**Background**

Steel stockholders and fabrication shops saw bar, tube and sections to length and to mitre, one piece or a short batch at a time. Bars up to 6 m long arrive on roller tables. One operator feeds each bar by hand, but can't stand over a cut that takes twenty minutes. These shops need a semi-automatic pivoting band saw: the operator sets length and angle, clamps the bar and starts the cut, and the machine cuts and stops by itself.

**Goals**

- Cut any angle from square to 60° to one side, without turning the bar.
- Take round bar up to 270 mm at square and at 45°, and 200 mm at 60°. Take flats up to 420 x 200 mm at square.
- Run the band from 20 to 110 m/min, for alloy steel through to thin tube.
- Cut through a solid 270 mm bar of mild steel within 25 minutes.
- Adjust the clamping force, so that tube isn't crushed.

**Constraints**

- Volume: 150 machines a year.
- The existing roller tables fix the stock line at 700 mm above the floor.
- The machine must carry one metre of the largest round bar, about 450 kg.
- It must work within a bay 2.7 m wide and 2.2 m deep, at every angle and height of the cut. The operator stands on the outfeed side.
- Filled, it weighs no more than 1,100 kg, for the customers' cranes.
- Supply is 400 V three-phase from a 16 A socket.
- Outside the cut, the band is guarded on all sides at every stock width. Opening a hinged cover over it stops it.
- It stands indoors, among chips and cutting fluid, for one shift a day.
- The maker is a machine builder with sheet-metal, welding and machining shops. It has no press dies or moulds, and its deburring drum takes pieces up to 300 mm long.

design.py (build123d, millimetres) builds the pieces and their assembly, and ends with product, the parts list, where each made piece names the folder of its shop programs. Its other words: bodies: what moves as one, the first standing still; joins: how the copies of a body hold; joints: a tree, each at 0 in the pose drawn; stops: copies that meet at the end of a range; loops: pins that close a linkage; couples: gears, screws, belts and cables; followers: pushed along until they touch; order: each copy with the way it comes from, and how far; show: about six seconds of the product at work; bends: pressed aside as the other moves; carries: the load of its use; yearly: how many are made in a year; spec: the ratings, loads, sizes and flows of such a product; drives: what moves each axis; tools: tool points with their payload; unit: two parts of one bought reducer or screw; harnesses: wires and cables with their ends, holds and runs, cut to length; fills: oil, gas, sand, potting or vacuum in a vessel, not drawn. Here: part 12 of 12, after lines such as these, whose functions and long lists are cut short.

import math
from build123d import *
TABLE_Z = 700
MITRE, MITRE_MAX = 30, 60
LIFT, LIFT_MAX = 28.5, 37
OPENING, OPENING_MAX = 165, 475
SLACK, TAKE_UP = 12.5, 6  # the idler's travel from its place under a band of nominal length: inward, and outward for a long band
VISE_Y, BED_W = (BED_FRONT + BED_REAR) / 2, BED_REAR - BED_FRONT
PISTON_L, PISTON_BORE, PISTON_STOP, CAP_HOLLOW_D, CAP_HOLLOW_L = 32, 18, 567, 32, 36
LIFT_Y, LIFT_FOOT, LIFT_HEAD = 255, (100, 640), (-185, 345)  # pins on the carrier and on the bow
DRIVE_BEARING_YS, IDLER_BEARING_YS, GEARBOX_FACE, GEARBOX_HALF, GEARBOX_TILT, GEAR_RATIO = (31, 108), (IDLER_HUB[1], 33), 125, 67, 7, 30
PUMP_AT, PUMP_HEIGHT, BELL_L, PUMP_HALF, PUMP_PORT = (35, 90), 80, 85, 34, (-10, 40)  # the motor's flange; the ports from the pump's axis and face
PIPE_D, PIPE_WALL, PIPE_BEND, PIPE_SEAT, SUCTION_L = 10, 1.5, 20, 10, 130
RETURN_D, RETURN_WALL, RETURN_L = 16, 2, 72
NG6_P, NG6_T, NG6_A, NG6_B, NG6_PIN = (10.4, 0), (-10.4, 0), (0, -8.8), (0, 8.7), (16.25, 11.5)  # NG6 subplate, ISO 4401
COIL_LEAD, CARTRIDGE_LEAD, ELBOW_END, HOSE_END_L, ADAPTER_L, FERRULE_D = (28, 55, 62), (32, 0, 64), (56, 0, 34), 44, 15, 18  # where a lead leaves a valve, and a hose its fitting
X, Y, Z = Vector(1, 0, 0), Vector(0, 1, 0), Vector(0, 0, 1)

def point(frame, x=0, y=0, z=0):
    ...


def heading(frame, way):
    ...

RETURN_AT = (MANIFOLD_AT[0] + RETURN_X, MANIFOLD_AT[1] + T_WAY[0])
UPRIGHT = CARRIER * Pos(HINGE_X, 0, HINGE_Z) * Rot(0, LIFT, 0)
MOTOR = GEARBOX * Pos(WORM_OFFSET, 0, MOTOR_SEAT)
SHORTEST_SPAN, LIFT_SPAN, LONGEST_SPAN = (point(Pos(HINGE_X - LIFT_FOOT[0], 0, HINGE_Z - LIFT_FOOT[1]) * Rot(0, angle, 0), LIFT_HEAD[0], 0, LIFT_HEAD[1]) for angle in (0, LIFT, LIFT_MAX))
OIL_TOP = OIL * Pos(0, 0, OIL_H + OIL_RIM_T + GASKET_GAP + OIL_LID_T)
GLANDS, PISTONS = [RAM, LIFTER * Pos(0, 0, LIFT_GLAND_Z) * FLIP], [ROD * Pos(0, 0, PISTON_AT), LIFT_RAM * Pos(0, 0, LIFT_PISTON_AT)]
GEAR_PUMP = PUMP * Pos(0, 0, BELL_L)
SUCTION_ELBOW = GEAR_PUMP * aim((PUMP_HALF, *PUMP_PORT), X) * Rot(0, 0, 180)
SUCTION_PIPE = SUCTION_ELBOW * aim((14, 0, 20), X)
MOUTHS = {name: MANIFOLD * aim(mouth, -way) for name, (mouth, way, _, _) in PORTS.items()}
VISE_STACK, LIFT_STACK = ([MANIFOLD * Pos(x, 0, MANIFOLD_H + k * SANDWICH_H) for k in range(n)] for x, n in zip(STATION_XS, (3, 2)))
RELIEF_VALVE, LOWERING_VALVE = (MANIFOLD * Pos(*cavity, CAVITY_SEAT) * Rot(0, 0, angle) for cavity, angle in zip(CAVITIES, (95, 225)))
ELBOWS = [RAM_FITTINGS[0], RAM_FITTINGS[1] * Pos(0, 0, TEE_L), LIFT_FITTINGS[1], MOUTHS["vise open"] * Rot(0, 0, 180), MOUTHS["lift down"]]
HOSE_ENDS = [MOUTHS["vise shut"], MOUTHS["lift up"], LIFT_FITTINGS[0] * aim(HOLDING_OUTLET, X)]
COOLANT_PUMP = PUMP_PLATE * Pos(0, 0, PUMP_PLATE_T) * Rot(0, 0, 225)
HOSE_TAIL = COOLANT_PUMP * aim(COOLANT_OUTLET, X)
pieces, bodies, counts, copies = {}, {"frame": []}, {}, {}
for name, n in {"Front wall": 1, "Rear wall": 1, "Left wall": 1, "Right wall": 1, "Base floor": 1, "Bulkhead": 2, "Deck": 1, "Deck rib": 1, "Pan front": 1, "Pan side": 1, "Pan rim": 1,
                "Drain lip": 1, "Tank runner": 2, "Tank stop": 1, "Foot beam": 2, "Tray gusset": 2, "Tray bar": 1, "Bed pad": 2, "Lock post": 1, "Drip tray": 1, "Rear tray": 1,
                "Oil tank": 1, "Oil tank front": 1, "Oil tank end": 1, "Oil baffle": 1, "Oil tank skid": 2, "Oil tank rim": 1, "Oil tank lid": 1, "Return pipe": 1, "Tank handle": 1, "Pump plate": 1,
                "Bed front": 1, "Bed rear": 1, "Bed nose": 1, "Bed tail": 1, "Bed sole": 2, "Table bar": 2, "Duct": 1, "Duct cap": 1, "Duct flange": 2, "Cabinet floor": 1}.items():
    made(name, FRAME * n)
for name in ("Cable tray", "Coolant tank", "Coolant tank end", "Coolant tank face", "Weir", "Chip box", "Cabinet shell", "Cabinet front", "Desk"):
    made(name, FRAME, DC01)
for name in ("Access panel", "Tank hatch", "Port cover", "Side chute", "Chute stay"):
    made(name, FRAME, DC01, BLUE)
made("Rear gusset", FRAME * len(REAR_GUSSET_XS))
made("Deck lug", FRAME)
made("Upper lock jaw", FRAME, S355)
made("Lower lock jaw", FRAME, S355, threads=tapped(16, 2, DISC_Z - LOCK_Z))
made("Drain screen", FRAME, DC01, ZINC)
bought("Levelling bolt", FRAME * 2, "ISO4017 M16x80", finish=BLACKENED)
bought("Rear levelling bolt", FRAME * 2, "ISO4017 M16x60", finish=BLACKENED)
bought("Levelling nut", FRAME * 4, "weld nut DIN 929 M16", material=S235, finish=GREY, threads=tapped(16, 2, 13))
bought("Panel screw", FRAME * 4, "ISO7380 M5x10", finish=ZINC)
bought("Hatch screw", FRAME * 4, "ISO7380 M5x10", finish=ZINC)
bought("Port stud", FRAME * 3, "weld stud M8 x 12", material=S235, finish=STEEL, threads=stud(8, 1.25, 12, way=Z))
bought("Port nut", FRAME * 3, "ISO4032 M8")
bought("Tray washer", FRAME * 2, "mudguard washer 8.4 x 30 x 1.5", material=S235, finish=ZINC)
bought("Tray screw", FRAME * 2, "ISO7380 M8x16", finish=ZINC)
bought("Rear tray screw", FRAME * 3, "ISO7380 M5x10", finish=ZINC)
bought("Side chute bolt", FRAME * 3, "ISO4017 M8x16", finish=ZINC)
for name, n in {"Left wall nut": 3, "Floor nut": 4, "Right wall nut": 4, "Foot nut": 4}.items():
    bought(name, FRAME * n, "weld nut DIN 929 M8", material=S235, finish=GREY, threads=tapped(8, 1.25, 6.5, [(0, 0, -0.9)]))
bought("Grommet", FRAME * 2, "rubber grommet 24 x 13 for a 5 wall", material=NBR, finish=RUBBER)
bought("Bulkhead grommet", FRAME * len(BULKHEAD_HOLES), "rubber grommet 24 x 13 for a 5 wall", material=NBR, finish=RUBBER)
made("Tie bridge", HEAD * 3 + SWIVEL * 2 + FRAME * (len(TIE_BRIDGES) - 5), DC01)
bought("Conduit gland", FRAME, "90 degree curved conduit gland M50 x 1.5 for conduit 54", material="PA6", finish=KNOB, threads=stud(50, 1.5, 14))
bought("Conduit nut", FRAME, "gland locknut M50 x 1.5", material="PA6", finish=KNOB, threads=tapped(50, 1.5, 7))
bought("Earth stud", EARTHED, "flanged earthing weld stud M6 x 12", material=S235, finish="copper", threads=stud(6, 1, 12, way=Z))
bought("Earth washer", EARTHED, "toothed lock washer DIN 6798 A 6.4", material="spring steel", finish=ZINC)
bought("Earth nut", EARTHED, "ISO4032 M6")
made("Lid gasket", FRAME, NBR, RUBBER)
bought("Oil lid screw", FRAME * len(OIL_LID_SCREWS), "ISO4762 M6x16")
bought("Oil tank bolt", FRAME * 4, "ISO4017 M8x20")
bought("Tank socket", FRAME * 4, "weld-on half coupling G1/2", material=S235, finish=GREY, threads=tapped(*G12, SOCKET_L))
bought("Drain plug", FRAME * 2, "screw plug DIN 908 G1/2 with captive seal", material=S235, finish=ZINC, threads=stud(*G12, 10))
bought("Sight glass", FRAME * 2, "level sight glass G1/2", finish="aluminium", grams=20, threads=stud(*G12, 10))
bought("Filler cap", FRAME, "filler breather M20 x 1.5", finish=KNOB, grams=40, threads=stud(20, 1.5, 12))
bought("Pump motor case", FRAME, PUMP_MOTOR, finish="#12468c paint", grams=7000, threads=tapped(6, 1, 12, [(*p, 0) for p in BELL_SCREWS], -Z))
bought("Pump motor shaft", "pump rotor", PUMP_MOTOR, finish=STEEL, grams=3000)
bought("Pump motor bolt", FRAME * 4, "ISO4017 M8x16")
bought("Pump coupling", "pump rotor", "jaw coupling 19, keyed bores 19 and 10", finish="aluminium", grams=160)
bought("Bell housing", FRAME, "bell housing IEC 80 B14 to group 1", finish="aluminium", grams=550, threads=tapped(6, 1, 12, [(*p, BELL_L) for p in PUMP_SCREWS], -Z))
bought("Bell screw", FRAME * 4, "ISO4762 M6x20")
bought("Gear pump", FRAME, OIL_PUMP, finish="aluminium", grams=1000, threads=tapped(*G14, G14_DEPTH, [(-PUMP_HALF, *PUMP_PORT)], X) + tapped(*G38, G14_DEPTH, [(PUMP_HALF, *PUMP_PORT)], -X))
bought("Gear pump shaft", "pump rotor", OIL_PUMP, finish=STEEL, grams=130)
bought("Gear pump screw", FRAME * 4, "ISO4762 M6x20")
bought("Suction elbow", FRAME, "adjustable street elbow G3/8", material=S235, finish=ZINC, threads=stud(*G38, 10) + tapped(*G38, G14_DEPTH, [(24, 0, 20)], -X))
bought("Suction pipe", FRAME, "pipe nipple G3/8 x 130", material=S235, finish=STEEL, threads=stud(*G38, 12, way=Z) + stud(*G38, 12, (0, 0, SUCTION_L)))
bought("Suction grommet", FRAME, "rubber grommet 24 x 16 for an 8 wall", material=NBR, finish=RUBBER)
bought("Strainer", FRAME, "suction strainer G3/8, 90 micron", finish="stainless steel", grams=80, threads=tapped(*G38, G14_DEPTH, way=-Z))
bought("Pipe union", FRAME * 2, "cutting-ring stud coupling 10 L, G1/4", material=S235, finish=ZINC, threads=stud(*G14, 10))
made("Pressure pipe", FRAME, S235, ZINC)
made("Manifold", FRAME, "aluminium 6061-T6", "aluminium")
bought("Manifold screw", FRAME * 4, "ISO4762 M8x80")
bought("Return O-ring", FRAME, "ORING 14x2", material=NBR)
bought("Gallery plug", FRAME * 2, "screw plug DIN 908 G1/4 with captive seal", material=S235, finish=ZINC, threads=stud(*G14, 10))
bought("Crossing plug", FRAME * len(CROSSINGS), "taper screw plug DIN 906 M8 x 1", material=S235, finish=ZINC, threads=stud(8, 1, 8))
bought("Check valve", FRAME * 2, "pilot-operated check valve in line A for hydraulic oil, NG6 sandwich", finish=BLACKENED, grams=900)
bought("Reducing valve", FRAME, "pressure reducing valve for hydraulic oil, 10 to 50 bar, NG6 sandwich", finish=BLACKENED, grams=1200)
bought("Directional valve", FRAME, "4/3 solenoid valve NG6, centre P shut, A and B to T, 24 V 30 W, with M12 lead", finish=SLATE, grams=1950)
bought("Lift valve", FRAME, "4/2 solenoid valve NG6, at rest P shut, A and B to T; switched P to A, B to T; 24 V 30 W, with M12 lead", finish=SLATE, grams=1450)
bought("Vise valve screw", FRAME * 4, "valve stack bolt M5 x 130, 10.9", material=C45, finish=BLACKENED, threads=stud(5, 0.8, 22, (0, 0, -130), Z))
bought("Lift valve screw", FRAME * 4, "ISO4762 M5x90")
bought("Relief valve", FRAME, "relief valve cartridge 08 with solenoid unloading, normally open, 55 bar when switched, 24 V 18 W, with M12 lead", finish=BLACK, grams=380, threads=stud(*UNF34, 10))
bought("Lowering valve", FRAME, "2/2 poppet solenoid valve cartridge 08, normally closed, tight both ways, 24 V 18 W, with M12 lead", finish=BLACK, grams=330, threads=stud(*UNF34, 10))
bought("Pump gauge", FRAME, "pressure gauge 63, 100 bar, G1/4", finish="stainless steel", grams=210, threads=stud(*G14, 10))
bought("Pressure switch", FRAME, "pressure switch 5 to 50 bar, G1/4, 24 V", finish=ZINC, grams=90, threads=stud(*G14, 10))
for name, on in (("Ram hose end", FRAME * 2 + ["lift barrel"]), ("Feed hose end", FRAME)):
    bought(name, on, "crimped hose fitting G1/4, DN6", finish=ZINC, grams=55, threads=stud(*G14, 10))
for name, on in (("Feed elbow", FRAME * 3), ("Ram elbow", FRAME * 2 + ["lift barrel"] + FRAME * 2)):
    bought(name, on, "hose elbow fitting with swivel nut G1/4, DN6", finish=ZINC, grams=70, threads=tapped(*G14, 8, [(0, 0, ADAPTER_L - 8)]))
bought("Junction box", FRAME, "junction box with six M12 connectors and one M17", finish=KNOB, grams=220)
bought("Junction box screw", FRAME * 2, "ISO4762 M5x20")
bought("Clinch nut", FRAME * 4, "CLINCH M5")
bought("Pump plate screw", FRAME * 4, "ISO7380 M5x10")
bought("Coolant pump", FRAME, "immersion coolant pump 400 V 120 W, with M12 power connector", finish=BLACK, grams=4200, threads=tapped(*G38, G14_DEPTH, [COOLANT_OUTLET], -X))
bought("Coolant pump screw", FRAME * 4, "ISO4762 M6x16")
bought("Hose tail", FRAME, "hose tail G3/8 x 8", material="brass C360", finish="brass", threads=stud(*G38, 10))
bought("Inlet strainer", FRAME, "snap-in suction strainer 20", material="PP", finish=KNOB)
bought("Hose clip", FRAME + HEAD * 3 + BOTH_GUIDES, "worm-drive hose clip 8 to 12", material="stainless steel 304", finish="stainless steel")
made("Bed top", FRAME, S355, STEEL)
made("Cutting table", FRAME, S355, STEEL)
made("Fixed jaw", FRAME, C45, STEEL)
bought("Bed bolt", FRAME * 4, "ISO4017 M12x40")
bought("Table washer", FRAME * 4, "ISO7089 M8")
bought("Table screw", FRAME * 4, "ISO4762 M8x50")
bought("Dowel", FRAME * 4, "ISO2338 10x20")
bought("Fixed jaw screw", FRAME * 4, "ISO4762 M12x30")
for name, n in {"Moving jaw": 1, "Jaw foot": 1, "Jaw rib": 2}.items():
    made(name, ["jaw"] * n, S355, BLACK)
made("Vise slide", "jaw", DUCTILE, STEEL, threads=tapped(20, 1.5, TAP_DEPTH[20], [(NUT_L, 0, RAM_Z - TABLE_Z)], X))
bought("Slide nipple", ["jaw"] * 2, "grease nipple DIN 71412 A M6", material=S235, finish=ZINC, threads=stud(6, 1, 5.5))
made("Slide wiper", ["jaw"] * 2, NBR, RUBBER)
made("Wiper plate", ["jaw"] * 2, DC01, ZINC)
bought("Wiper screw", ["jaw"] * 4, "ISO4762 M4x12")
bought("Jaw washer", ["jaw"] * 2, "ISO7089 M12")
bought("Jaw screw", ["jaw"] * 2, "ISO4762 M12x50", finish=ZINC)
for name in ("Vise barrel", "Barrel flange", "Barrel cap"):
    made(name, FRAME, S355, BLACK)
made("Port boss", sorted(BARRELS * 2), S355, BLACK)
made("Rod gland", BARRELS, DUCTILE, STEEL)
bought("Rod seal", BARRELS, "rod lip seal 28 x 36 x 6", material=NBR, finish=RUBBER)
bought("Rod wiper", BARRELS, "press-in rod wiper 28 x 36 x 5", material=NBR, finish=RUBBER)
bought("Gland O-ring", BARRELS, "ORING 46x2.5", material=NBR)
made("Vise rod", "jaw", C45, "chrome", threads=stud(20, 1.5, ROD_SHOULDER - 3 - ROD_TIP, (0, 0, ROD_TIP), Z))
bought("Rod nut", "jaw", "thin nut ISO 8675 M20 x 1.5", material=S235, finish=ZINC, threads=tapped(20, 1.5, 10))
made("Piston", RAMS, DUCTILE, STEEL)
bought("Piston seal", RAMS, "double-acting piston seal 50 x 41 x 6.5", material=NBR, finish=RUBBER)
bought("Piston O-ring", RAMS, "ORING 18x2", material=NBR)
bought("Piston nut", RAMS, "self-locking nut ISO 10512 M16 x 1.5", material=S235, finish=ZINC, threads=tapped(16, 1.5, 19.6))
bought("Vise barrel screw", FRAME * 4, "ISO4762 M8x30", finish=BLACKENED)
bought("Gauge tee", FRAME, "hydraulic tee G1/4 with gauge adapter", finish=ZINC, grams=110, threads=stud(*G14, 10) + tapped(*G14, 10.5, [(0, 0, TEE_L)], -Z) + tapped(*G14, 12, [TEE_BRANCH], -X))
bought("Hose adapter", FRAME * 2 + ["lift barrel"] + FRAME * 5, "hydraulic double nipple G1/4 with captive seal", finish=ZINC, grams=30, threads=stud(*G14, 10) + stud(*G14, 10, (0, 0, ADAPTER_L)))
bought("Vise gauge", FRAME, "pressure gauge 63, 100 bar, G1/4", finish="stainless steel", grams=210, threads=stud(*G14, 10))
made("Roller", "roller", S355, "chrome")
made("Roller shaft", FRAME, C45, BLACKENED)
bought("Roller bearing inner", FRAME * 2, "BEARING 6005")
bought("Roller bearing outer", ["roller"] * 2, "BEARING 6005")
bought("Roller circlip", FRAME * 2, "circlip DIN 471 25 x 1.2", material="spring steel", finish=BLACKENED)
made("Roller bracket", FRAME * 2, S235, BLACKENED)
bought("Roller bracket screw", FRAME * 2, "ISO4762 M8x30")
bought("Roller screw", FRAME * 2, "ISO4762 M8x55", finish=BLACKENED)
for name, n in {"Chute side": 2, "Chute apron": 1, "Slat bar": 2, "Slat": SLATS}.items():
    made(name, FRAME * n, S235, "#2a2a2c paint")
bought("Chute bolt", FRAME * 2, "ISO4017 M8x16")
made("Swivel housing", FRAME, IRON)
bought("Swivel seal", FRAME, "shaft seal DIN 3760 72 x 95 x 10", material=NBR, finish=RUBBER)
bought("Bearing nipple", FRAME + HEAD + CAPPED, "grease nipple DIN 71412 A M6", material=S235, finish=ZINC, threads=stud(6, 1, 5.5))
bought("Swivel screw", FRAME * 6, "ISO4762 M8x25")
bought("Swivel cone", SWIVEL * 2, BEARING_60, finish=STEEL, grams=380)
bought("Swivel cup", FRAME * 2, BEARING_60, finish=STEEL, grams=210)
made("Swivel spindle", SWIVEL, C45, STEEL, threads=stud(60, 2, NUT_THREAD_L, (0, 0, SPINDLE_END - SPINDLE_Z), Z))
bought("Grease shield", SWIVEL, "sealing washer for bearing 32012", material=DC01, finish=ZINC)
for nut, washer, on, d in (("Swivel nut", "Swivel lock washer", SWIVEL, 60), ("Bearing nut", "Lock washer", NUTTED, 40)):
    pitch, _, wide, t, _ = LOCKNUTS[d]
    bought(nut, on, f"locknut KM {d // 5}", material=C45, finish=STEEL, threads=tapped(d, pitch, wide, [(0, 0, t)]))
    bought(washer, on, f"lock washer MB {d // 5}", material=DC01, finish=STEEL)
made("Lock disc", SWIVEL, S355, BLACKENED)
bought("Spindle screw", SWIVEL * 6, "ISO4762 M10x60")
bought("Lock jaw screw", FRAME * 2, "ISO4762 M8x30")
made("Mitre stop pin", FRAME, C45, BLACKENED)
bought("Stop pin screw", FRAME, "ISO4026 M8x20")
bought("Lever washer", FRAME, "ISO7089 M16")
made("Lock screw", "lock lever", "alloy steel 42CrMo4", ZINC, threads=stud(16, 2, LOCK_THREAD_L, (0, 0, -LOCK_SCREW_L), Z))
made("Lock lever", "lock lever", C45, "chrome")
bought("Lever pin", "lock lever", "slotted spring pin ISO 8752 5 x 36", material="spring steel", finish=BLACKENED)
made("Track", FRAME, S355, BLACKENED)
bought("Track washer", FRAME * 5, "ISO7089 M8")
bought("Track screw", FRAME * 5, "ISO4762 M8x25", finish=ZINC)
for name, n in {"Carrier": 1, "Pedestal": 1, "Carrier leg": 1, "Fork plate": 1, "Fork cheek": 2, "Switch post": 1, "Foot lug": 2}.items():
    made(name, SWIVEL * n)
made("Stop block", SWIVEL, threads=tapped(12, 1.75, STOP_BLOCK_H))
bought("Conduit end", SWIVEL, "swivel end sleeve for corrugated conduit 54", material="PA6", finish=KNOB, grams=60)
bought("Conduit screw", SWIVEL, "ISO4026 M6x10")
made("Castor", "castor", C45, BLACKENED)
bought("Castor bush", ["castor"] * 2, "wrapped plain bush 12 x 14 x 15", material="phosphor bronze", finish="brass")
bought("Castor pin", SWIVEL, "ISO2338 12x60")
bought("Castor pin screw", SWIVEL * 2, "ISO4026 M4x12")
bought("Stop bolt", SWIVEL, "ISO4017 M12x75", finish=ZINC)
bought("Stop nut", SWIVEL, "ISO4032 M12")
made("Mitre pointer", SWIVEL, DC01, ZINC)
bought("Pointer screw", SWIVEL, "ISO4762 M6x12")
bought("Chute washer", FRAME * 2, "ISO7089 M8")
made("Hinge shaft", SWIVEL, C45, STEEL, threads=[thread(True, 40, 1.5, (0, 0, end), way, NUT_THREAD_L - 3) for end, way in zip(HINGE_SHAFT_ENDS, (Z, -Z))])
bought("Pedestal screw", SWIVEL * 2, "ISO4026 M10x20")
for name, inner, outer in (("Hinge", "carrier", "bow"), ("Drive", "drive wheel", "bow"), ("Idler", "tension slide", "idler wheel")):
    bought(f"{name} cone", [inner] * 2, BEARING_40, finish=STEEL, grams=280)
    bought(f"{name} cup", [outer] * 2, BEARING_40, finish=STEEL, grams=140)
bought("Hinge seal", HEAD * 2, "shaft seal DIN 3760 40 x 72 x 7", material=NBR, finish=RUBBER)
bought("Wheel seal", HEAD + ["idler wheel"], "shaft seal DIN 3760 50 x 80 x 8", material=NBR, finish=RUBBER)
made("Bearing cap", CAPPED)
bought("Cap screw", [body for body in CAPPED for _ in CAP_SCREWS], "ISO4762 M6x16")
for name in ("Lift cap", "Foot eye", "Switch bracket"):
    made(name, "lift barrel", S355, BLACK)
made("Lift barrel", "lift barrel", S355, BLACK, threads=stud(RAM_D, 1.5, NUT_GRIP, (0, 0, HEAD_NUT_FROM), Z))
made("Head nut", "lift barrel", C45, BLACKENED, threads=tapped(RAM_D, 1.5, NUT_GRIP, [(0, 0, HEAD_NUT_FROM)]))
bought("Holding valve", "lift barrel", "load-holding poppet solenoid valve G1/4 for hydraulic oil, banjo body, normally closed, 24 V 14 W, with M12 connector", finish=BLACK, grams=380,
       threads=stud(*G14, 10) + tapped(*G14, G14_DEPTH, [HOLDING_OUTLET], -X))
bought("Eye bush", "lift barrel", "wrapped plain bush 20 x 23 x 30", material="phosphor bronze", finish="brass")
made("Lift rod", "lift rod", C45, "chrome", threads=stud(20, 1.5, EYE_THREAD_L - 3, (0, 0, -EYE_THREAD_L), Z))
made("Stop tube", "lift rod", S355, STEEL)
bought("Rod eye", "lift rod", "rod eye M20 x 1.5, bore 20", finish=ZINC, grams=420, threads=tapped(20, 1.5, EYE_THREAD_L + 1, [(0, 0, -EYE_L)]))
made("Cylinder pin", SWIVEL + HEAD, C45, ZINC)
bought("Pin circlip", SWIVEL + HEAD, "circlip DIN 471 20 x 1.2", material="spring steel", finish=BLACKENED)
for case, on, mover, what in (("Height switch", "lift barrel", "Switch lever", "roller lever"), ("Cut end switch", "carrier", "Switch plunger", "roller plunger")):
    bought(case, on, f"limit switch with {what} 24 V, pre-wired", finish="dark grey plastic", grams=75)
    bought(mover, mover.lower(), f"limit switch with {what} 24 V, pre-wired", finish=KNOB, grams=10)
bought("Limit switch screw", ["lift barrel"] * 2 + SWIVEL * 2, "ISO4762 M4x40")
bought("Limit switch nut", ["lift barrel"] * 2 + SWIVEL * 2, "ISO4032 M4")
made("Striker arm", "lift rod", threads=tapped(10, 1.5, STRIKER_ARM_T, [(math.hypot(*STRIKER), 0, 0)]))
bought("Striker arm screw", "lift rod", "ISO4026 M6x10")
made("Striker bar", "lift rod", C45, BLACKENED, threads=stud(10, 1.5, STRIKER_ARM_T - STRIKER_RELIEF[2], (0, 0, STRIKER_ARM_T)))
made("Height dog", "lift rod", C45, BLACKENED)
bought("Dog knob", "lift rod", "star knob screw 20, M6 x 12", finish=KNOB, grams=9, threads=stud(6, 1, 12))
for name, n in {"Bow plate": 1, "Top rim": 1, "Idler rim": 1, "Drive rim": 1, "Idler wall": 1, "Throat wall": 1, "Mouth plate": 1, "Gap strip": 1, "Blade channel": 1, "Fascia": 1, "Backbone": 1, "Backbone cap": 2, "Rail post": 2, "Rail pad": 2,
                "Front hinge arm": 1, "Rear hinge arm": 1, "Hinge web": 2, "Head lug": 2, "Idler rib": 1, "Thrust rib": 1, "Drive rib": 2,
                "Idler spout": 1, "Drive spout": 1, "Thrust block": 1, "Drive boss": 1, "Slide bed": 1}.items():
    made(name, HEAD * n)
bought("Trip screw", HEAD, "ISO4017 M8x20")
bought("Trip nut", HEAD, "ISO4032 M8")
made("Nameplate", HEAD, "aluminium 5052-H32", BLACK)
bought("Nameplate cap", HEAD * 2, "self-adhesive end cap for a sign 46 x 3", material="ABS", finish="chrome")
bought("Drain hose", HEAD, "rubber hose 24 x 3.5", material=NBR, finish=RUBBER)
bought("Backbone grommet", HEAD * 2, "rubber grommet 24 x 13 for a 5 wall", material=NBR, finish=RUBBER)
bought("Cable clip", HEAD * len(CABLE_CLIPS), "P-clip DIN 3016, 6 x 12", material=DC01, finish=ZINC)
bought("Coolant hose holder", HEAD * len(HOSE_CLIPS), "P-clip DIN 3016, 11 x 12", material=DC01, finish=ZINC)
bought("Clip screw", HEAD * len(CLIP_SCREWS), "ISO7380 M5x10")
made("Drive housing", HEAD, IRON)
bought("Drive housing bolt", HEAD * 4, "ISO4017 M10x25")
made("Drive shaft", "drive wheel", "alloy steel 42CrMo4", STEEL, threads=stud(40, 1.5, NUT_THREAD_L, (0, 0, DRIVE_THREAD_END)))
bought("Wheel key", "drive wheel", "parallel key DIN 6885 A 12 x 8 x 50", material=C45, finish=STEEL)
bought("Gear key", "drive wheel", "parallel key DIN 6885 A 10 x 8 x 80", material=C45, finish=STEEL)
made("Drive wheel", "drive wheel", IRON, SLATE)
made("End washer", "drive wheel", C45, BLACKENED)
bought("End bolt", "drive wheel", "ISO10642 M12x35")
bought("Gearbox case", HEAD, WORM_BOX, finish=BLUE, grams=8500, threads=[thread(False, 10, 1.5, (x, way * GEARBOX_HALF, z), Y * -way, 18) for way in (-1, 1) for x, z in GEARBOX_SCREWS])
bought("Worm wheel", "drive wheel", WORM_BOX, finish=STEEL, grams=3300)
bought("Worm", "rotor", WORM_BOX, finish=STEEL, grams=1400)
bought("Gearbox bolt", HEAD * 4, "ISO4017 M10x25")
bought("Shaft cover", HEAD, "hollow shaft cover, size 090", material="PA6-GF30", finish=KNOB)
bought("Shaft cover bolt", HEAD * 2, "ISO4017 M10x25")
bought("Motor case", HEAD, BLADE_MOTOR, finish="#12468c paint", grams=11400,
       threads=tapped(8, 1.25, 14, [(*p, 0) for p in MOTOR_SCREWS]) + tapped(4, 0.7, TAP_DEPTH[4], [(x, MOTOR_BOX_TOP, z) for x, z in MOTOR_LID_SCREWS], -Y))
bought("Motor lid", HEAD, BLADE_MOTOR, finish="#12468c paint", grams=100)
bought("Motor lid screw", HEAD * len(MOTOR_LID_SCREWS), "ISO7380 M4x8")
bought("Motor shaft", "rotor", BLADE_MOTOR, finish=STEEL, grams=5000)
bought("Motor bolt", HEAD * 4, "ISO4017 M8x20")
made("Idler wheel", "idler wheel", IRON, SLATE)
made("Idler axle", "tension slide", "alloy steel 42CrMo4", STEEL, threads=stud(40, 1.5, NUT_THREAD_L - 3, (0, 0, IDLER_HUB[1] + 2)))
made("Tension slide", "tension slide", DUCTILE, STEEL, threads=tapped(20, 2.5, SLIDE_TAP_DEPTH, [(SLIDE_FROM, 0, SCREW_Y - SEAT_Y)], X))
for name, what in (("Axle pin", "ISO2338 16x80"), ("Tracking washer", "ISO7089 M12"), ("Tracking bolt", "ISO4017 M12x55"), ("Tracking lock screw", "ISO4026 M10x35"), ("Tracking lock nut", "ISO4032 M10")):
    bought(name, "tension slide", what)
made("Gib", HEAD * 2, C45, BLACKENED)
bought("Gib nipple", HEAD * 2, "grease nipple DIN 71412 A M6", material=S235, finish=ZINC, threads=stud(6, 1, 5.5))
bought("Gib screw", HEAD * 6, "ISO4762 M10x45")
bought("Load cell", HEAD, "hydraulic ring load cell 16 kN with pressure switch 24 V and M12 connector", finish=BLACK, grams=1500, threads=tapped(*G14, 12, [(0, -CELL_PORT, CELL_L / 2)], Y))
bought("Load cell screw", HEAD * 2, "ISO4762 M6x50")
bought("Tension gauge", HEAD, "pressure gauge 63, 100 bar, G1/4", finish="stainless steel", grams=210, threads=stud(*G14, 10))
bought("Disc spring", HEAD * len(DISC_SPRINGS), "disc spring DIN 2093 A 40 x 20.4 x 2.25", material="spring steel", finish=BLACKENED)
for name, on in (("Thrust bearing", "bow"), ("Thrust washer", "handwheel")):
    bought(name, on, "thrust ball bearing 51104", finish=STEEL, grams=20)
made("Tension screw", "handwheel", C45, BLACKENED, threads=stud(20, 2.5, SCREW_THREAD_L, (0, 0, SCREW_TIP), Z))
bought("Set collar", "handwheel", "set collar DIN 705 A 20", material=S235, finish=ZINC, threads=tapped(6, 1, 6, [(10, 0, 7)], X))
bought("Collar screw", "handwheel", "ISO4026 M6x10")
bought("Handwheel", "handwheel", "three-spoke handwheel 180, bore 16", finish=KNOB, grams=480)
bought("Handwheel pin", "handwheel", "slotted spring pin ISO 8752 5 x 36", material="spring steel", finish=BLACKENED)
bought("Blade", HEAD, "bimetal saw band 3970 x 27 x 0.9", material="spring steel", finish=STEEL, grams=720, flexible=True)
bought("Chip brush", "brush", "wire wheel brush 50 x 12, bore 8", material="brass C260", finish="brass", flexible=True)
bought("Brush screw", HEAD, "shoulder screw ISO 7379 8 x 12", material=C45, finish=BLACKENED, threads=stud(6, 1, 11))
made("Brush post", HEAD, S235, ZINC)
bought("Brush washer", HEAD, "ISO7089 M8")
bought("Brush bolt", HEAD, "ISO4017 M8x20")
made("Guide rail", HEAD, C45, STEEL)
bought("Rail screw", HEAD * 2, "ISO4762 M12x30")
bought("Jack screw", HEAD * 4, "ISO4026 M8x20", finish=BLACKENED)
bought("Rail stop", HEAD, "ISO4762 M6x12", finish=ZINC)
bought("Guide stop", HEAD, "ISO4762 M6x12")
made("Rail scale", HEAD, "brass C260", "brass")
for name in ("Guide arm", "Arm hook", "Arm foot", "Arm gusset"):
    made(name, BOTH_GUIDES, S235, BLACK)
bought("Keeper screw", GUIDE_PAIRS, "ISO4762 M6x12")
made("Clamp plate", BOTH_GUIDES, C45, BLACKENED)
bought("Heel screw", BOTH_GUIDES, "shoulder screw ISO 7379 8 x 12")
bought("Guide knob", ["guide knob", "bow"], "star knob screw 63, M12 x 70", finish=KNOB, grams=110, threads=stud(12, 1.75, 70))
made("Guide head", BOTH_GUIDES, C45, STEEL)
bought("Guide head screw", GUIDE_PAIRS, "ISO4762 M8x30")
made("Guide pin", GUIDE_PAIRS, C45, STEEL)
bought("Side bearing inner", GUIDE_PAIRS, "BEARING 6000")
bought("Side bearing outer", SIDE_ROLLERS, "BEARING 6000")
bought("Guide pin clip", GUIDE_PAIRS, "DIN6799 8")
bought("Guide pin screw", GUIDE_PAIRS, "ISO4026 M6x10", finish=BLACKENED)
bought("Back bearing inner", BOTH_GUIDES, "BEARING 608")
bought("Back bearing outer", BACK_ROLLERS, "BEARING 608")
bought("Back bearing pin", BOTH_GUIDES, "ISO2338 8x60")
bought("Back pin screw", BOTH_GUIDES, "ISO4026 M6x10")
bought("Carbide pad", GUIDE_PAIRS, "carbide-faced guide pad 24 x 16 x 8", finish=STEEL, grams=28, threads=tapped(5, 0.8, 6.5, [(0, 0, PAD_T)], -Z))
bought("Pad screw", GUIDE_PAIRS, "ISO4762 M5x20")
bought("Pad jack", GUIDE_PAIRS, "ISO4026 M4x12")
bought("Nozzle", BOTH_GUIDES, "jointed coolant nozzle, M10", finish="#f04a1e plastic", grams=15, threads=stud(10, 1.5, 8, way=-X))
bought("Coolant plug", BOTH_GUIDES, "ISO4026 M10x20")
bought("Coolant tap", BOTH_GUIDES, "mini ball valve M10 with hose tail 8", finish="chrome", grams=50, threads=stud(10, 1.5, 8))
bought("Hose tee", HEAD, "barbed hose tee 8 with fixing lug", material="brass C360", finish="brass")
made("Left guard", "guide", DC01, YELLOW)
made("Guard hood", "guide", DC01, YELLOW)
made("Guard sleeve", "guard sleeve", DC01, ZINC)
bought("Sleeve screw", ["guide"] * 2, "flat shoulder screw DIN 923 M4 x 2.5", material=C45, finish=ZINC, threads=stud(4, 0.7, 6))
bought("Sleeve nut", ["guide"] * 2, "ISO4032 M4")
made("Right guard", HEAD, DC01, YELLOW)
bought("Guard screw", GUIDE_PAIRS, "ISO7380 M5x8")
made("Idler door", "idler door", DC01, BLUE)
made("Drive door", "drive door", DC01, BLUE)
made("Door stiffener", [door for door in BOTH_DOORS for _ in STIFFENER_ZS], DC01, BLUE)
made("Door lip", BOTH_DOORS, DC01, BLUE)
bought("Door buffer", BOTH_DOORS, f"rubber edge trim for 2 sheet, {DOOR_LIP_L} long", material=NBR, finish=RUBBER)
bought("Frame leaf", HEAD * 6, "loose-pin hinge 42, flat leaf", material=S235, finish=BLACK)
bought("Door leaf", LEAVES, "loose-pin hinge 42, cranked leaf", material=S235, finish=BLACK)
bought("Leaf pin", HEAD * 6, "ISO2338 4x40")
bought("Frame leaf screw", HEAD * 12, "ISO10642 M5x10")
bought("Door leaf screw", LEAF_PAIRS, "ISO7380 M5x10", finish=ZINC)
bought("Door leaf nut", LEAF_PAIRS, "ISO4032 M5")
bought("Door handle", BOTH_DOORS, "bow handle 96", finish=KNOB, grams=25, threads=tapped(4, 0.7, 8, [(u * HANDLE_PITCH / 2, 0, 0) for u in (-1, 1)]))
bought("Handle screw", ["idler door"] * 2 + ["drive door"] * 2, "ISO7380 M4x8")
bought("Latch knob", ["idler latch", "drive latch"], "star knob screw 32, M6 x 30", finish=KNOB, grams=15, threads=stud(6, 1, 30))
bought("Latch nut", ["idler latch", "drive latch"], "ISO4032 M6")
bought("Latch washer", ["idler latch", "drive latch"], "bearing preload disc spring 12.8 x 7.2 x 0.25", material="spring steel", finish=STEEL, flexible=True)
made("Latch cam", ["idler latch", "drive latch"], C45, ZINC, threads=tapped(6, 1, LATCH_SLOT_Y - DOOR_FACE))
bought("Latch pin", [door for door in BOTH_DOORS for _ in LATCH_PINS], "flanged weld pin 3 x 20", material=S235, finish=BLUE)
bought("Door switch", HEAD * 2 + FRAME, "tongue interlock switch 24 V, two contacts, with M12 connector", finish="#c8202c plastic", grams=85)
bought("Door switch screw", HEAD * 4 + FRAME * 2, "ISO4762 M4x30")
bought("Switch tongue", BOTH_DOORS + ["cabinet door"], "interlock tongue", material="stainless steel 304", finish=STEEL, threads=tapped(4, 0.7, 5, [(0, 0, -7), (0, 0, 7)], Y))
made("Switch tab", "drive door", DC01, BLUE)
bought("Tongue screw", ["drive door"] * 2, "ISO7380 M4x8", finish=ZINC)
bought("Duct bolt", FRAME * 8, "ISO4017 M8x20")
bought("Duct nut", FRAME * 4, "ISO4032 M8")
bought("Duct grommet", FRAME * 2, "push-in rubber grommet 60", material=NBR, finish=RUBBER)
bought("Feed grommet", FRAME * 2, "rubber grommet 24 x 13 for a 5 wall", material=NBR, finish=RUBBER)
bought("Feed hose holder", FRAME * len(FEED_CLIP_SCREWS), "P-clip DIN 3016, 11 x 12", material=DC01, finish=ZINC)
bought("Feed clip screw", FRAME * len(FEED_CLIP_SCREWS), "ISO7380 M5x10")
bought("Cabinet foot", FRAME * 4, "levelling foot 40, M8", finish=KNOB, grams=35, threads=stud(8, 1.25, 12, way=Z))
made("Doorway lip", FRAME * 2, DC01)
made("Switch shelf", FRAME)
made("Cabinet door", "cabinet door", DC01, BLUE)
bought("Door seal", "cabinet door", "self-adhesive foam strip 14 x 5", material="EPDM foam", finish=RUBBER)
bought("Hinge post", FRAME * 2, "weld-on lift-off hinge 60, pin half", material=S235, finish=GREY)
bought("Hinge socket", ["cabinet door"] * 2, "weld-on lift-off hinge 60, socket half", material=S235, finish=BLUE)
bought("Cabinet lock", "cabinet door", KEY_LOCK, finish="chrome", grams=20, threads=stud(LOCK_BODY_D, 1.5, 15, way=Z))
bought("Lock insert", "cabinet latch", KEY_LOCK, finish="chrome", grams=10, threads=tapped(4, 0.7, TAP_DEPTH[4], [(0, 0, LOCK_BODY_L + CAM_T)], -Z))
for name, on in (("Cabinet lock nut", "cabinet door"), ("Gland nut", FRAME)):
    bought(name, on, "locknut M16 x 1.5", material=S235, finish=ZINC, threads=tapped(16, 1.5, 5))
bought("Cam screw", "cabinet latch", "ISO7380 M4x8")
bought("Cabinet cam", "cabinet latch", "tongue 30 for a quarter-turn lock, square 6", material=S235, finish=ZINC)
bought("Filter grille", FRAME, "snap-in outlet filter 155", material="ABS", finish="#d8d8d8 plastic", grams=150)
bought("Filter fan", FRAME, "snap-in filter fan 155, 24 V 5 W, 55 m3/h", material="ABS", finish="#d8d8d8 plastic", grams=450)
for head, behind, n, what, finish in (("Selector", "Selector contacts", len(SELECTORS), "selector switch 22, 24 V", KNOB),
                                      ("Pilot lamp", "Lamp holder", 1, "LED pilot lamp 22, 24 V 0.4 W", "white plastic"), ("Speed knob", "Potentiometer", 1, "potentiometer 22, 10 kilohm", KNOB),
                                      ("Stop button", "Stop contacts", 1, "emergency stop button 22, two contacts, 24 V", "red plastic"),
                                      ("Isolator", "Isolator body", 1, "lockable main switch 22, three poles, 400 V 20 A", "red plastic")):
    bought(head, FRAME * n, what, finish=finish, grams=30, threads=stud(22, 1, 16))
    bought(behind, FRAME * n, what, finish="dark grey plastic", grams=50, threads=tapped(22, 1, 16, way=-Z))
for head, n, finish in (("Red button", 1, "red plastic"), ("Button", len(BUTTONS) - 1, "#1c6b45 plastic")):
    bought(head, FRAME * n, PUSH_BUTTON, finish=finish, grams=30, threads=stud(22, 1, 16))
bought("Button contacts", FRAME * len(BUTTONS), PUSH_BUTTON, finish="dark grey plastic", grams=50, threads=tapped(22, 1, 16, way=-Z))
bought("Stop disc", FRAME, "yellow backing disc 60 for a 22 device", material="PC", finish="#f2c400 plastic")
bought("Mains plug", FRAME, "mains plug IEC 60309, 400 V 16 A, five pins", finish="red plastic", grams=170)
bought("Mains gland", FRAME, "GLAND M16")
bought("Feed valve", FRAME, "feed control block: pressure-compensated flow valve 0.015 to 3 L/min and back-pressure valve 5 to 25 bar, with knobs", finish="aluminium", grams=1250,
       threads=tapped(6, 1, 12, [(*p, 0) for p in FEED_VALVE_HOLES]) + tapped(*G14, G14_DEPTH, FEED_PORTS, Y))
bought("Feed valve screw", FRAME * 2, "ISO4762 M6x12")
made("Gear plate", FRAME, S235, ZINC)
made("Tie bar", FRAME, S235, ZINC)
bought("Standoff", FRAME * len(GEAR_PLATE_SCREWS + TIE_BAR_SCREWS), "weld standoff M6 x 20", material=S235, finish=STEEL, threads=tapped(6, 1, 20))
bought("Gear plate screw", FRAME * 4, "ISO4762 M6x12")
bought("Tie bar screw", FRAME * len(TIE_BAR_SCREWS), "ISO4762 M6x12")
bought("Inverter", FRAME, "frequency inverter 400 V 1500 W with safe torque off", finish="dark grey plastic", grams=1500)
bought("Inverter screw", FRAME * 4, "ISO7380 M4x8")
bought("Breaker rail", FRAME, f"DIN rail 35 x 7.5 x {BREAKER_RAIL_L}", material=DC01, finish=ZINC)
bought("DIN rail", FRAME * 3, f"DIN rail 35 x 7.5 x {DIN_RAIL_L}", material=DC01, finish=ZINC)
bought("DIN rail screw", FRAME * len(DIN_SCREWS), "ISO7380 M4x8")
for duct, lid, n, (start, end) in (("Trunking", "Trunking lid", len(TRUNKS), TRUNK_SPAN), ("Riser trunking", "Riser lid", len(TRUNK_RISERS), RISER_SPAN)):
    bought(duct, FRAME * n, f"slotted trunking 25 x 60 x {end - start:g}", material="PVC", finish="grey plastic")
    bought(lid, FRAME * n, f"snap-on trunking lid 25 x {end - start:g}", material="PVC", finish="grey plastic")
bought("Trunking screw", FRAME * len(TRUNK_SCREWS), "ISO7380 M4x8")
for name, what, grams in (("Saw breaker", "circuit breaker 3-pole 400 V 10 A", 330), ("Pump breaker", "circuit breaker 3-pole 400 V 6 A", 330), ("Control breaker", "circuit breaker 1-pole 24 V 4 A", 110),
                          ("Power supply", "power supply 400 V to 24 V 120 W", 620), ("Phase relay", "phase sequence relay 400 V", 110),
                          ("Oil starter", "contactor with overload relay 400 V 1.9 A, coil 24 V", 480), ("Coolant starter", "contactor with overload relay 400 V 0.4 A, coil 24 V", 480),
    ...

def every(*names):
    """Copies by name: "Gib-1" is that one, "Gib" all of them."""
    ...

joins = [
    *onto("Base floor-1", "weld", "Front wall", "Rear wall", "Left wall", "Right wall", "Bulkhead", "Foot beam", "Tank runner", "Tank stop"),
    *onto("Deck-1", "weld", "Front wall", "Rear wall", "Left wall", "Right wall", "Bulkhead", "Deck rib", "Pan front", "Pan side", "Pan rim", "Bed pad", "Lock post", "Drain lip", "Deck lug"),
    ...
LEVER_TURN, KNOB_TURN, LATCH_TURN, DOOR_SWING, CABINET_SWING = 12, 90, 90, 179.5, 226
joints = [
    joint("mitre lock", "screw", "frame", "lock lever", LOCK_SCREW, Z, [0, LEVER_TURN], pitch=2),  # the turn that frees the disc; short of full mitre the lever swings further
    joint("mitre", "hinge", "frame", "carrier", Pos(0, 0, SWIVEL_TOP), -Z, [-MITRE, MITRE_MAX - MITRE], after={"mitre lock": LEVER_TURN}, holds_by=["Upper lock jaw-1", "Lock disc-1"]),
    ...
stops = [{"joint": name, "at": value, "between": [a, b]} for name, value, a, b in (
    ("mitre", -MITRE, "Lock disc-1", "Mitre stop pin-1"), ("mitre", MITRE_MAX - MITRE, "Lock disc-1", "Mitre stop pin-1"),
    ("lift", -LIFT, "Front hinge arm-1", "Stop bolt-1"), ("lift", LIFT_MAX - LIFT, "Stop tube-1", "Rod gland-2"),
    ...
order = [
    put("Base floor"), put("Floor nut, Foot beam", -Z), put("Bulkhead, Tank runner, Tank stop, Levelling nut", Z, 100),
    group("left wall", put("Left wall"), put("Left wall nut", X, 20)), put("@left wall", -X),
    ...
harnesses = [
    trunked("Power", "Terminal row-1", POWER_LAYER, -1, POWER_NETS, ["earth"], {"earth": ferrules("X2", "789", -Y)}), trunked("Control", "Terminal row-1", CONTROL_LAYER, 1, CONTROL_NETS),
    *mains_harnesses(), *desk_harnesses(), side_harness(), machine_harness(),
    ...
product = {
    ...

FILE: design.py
    "pieces": pieces,
    "bodies": bodies,
    "joins": joins,
    "joints": joints,
    "stops": stops,
    "bends": [["Chip brush-1", "Blade-1"]],
    "loops": [{"between": ["lift rod", "bow"], "at": point(UPRIGHT, LIFT_HEAD[0], LIFT_Y, LIFT_HEAD[1]), "axis": heading(UPRIGHT, Y)}],
    "couples": [
        {"follows": "motor", "drive": "blade", "ratio": GEAR_RATIO, "between": ["Worm-1", "Worm wheel-1"], "unit": True},
        {"follows": "idler", "drive": "blade", "between": ["Idler wheel-1", "Drive wheel-1"], "belt": "Blade-1"},
        {"follows": "tension", "drive": "handwheel", "ratio": 2.5 / 360, "between": ["Tension slide-1", "Tension screw-1"]},
    ],
    "followers": [{"joint": "height switch", "between": ["Switch lever-1", "Height dog-1"], "toward": 1},
                  {"joint": "cut end switch", "between": every("Switch plunger", "Trip screw"), "toward": 1},
                  {"joint": "guard sleeve", "between": ["Guard sleeve-1", "Idler wall-1"], "toward": 1}],  # it slides home down the raised bow, or the idler's rim pushes it there
    "drives": [
        {"joint": "blade", "by": ["Motor case-1", "Motor shaft-1"], "rated": 235, "peak": 350, "speed": 606, "brake": False},  # full torque to 60 m/min, falling from there to 130
        {"joint": "lift stroke", "by": ["Lift barrel-1", "Piston-2"], "rated": 9800, "peak": 10800, "speed": 40, "brake": True},
        {"joint": "vise", "by": ["Vise barrel-1", "Piston-1"], "rated": 9800, "peak": 10800, "speed": 40, "brake": True},
        {"joint": "oil pump", "by": ["Pump motor case-1", "Pump motor shaft-1"], "rated": 5, "peak": 11, "speed": 8400, "brake": False},
    ],
    "tools": [{"on": "Bed top-1", "at": [-150, VISE_Y, TABLE_Z], "payload_kg": 550}],
    "harnesses": harnesses,
    "order": order,
    "show": [
        {"move": {"mitre lock": LEVER_TURN, "guide knob": KNOB_TURN, "lift": LIFT_MAX - LIFT, "vise": -100}, "seconds": 0.6},
        {"move": {"mitre": -MITRE, "guide": 60}, "seconds": 1.1},
        {"move": {"mitre lock": 0, "guide knob": 0, "vise": 0}, "seconds": 0.6},
        {"move": {"lift": -LIFT, "blade": -1080}, "seconds": 2.5, "steady": True},
        {"move": {"lift": 0, "oil pump": 1440}, "seconds": 1},
        {"move": {"vise": OPENING - OPENING_MAX, "oil pump": 2880}, "seconds": 0.8},
    ],
    "carries": [{"on": ["Bed top-1"], "newtons": 5400}],  # a metre of 300 round steel
    "fills": [{"in": "Oil tank-1", "of": "mineral oil", "litres": 9}, {"in": "Coolant tank-1", "of": "water", "litres": 30}],
    "spec": {
        "volts": 400, "watts": 2370,
        "grams": 890000,
        "size": [2320, 1540, 1795],
        "work": [{"drive": "vise", "by": "fluid", "out": "vise", "travel": OPENING_MAX, "newtons": 8000, "rated": 9800},
                 {"drive": "lift stroke", "by": "fluid", "out": "lift stroke", "travel": round(LONGEST_SPAN.length - SHORTEST_SPAN.length), "newtons": 4700, "rated": 9800},
                 {"drive": "handwheel", "by": "arm", "out": "tension", "travel": SLACK, "newtons": 10000}],
        "loads": [{"on": "Fixed jaw-1", "newtons": 9800, "way": X, "at": [0, VISE_Y, TABLE_Z + 150]}, {"joint": "blade", "newton_metres": 235},
                  *[{"in": copy, "bar": 55} for copy in every("Vise barrel", "Lift barrel", "Pressure pipe", "Manifold")]],
        "mates": [["Drive housing-1", "worm box 090 drive"], ["Motor case-1", "IEC 90 B14 motor", MOTOR.position, heading(MOTOR, Z)], ["Gearbox case-1", "IEC 90 B14 input"],
                  ["Drive wheel-1", "keyed hub 40"], ["Drive shaft-1", "keyed shaft 35"], ["Drive shaft-1", "keyed shaft 40"], ["Port boss-1", "G1/4 port"], ["Desk-1", "22 hole"],
                  ["Manifold-1", "NG6 subplate", LIFT_STACK[0].position, Z], ["Manifold-1", "cavity 08", LOWERING_VALVE.position, Z], ["Manifold-1", "G1/4 port", MOUTHS["pump"].position, X]],
        "flows": [{"of": "oil", "bar": 0, "in": point(SUCTION_PIPE, 0, 0, SUCTION_L - 2), "out": point(SUCTION_ELBOW, 0, 0, -8), "bore": 10},
                  *[{"of": "oil", "bar": 55, "in": point(GEAR_PUMP, 8 - PUMP_HALF, *PUMP_PORT), "out": point(stack[-1], *NG6_P, 8), "bore": 5} for stack in (VISE_STACK, LIFT_STACK)],
                  {"of": "oil", "bar": 0, "in": point(LIFT_STACK[-1], *NG6_T, 8), "out": point(OIL_TOP, *RETURN_AT, -RETURN_L), "bore": 5},
                  *[{"of": "oil", "bar": 55, "in": inlet, "out": point(piston, 0, 18, PISTON_L + 30), "bore": 4}
                    for inlet, piston in zip((point(ELBOWS[1], *ELBOW_END), point(HOSE_ENDS[2], 0, 0, HOSE_END_L)), PISTONS)],
                  {"of": "water", "bar": 0.5, "in": point(COOLANT_PUMP, 0, 0, -155), "out": point(HOSE_TAIL, 0, 0, 30), "bore": 5}],
    },
}
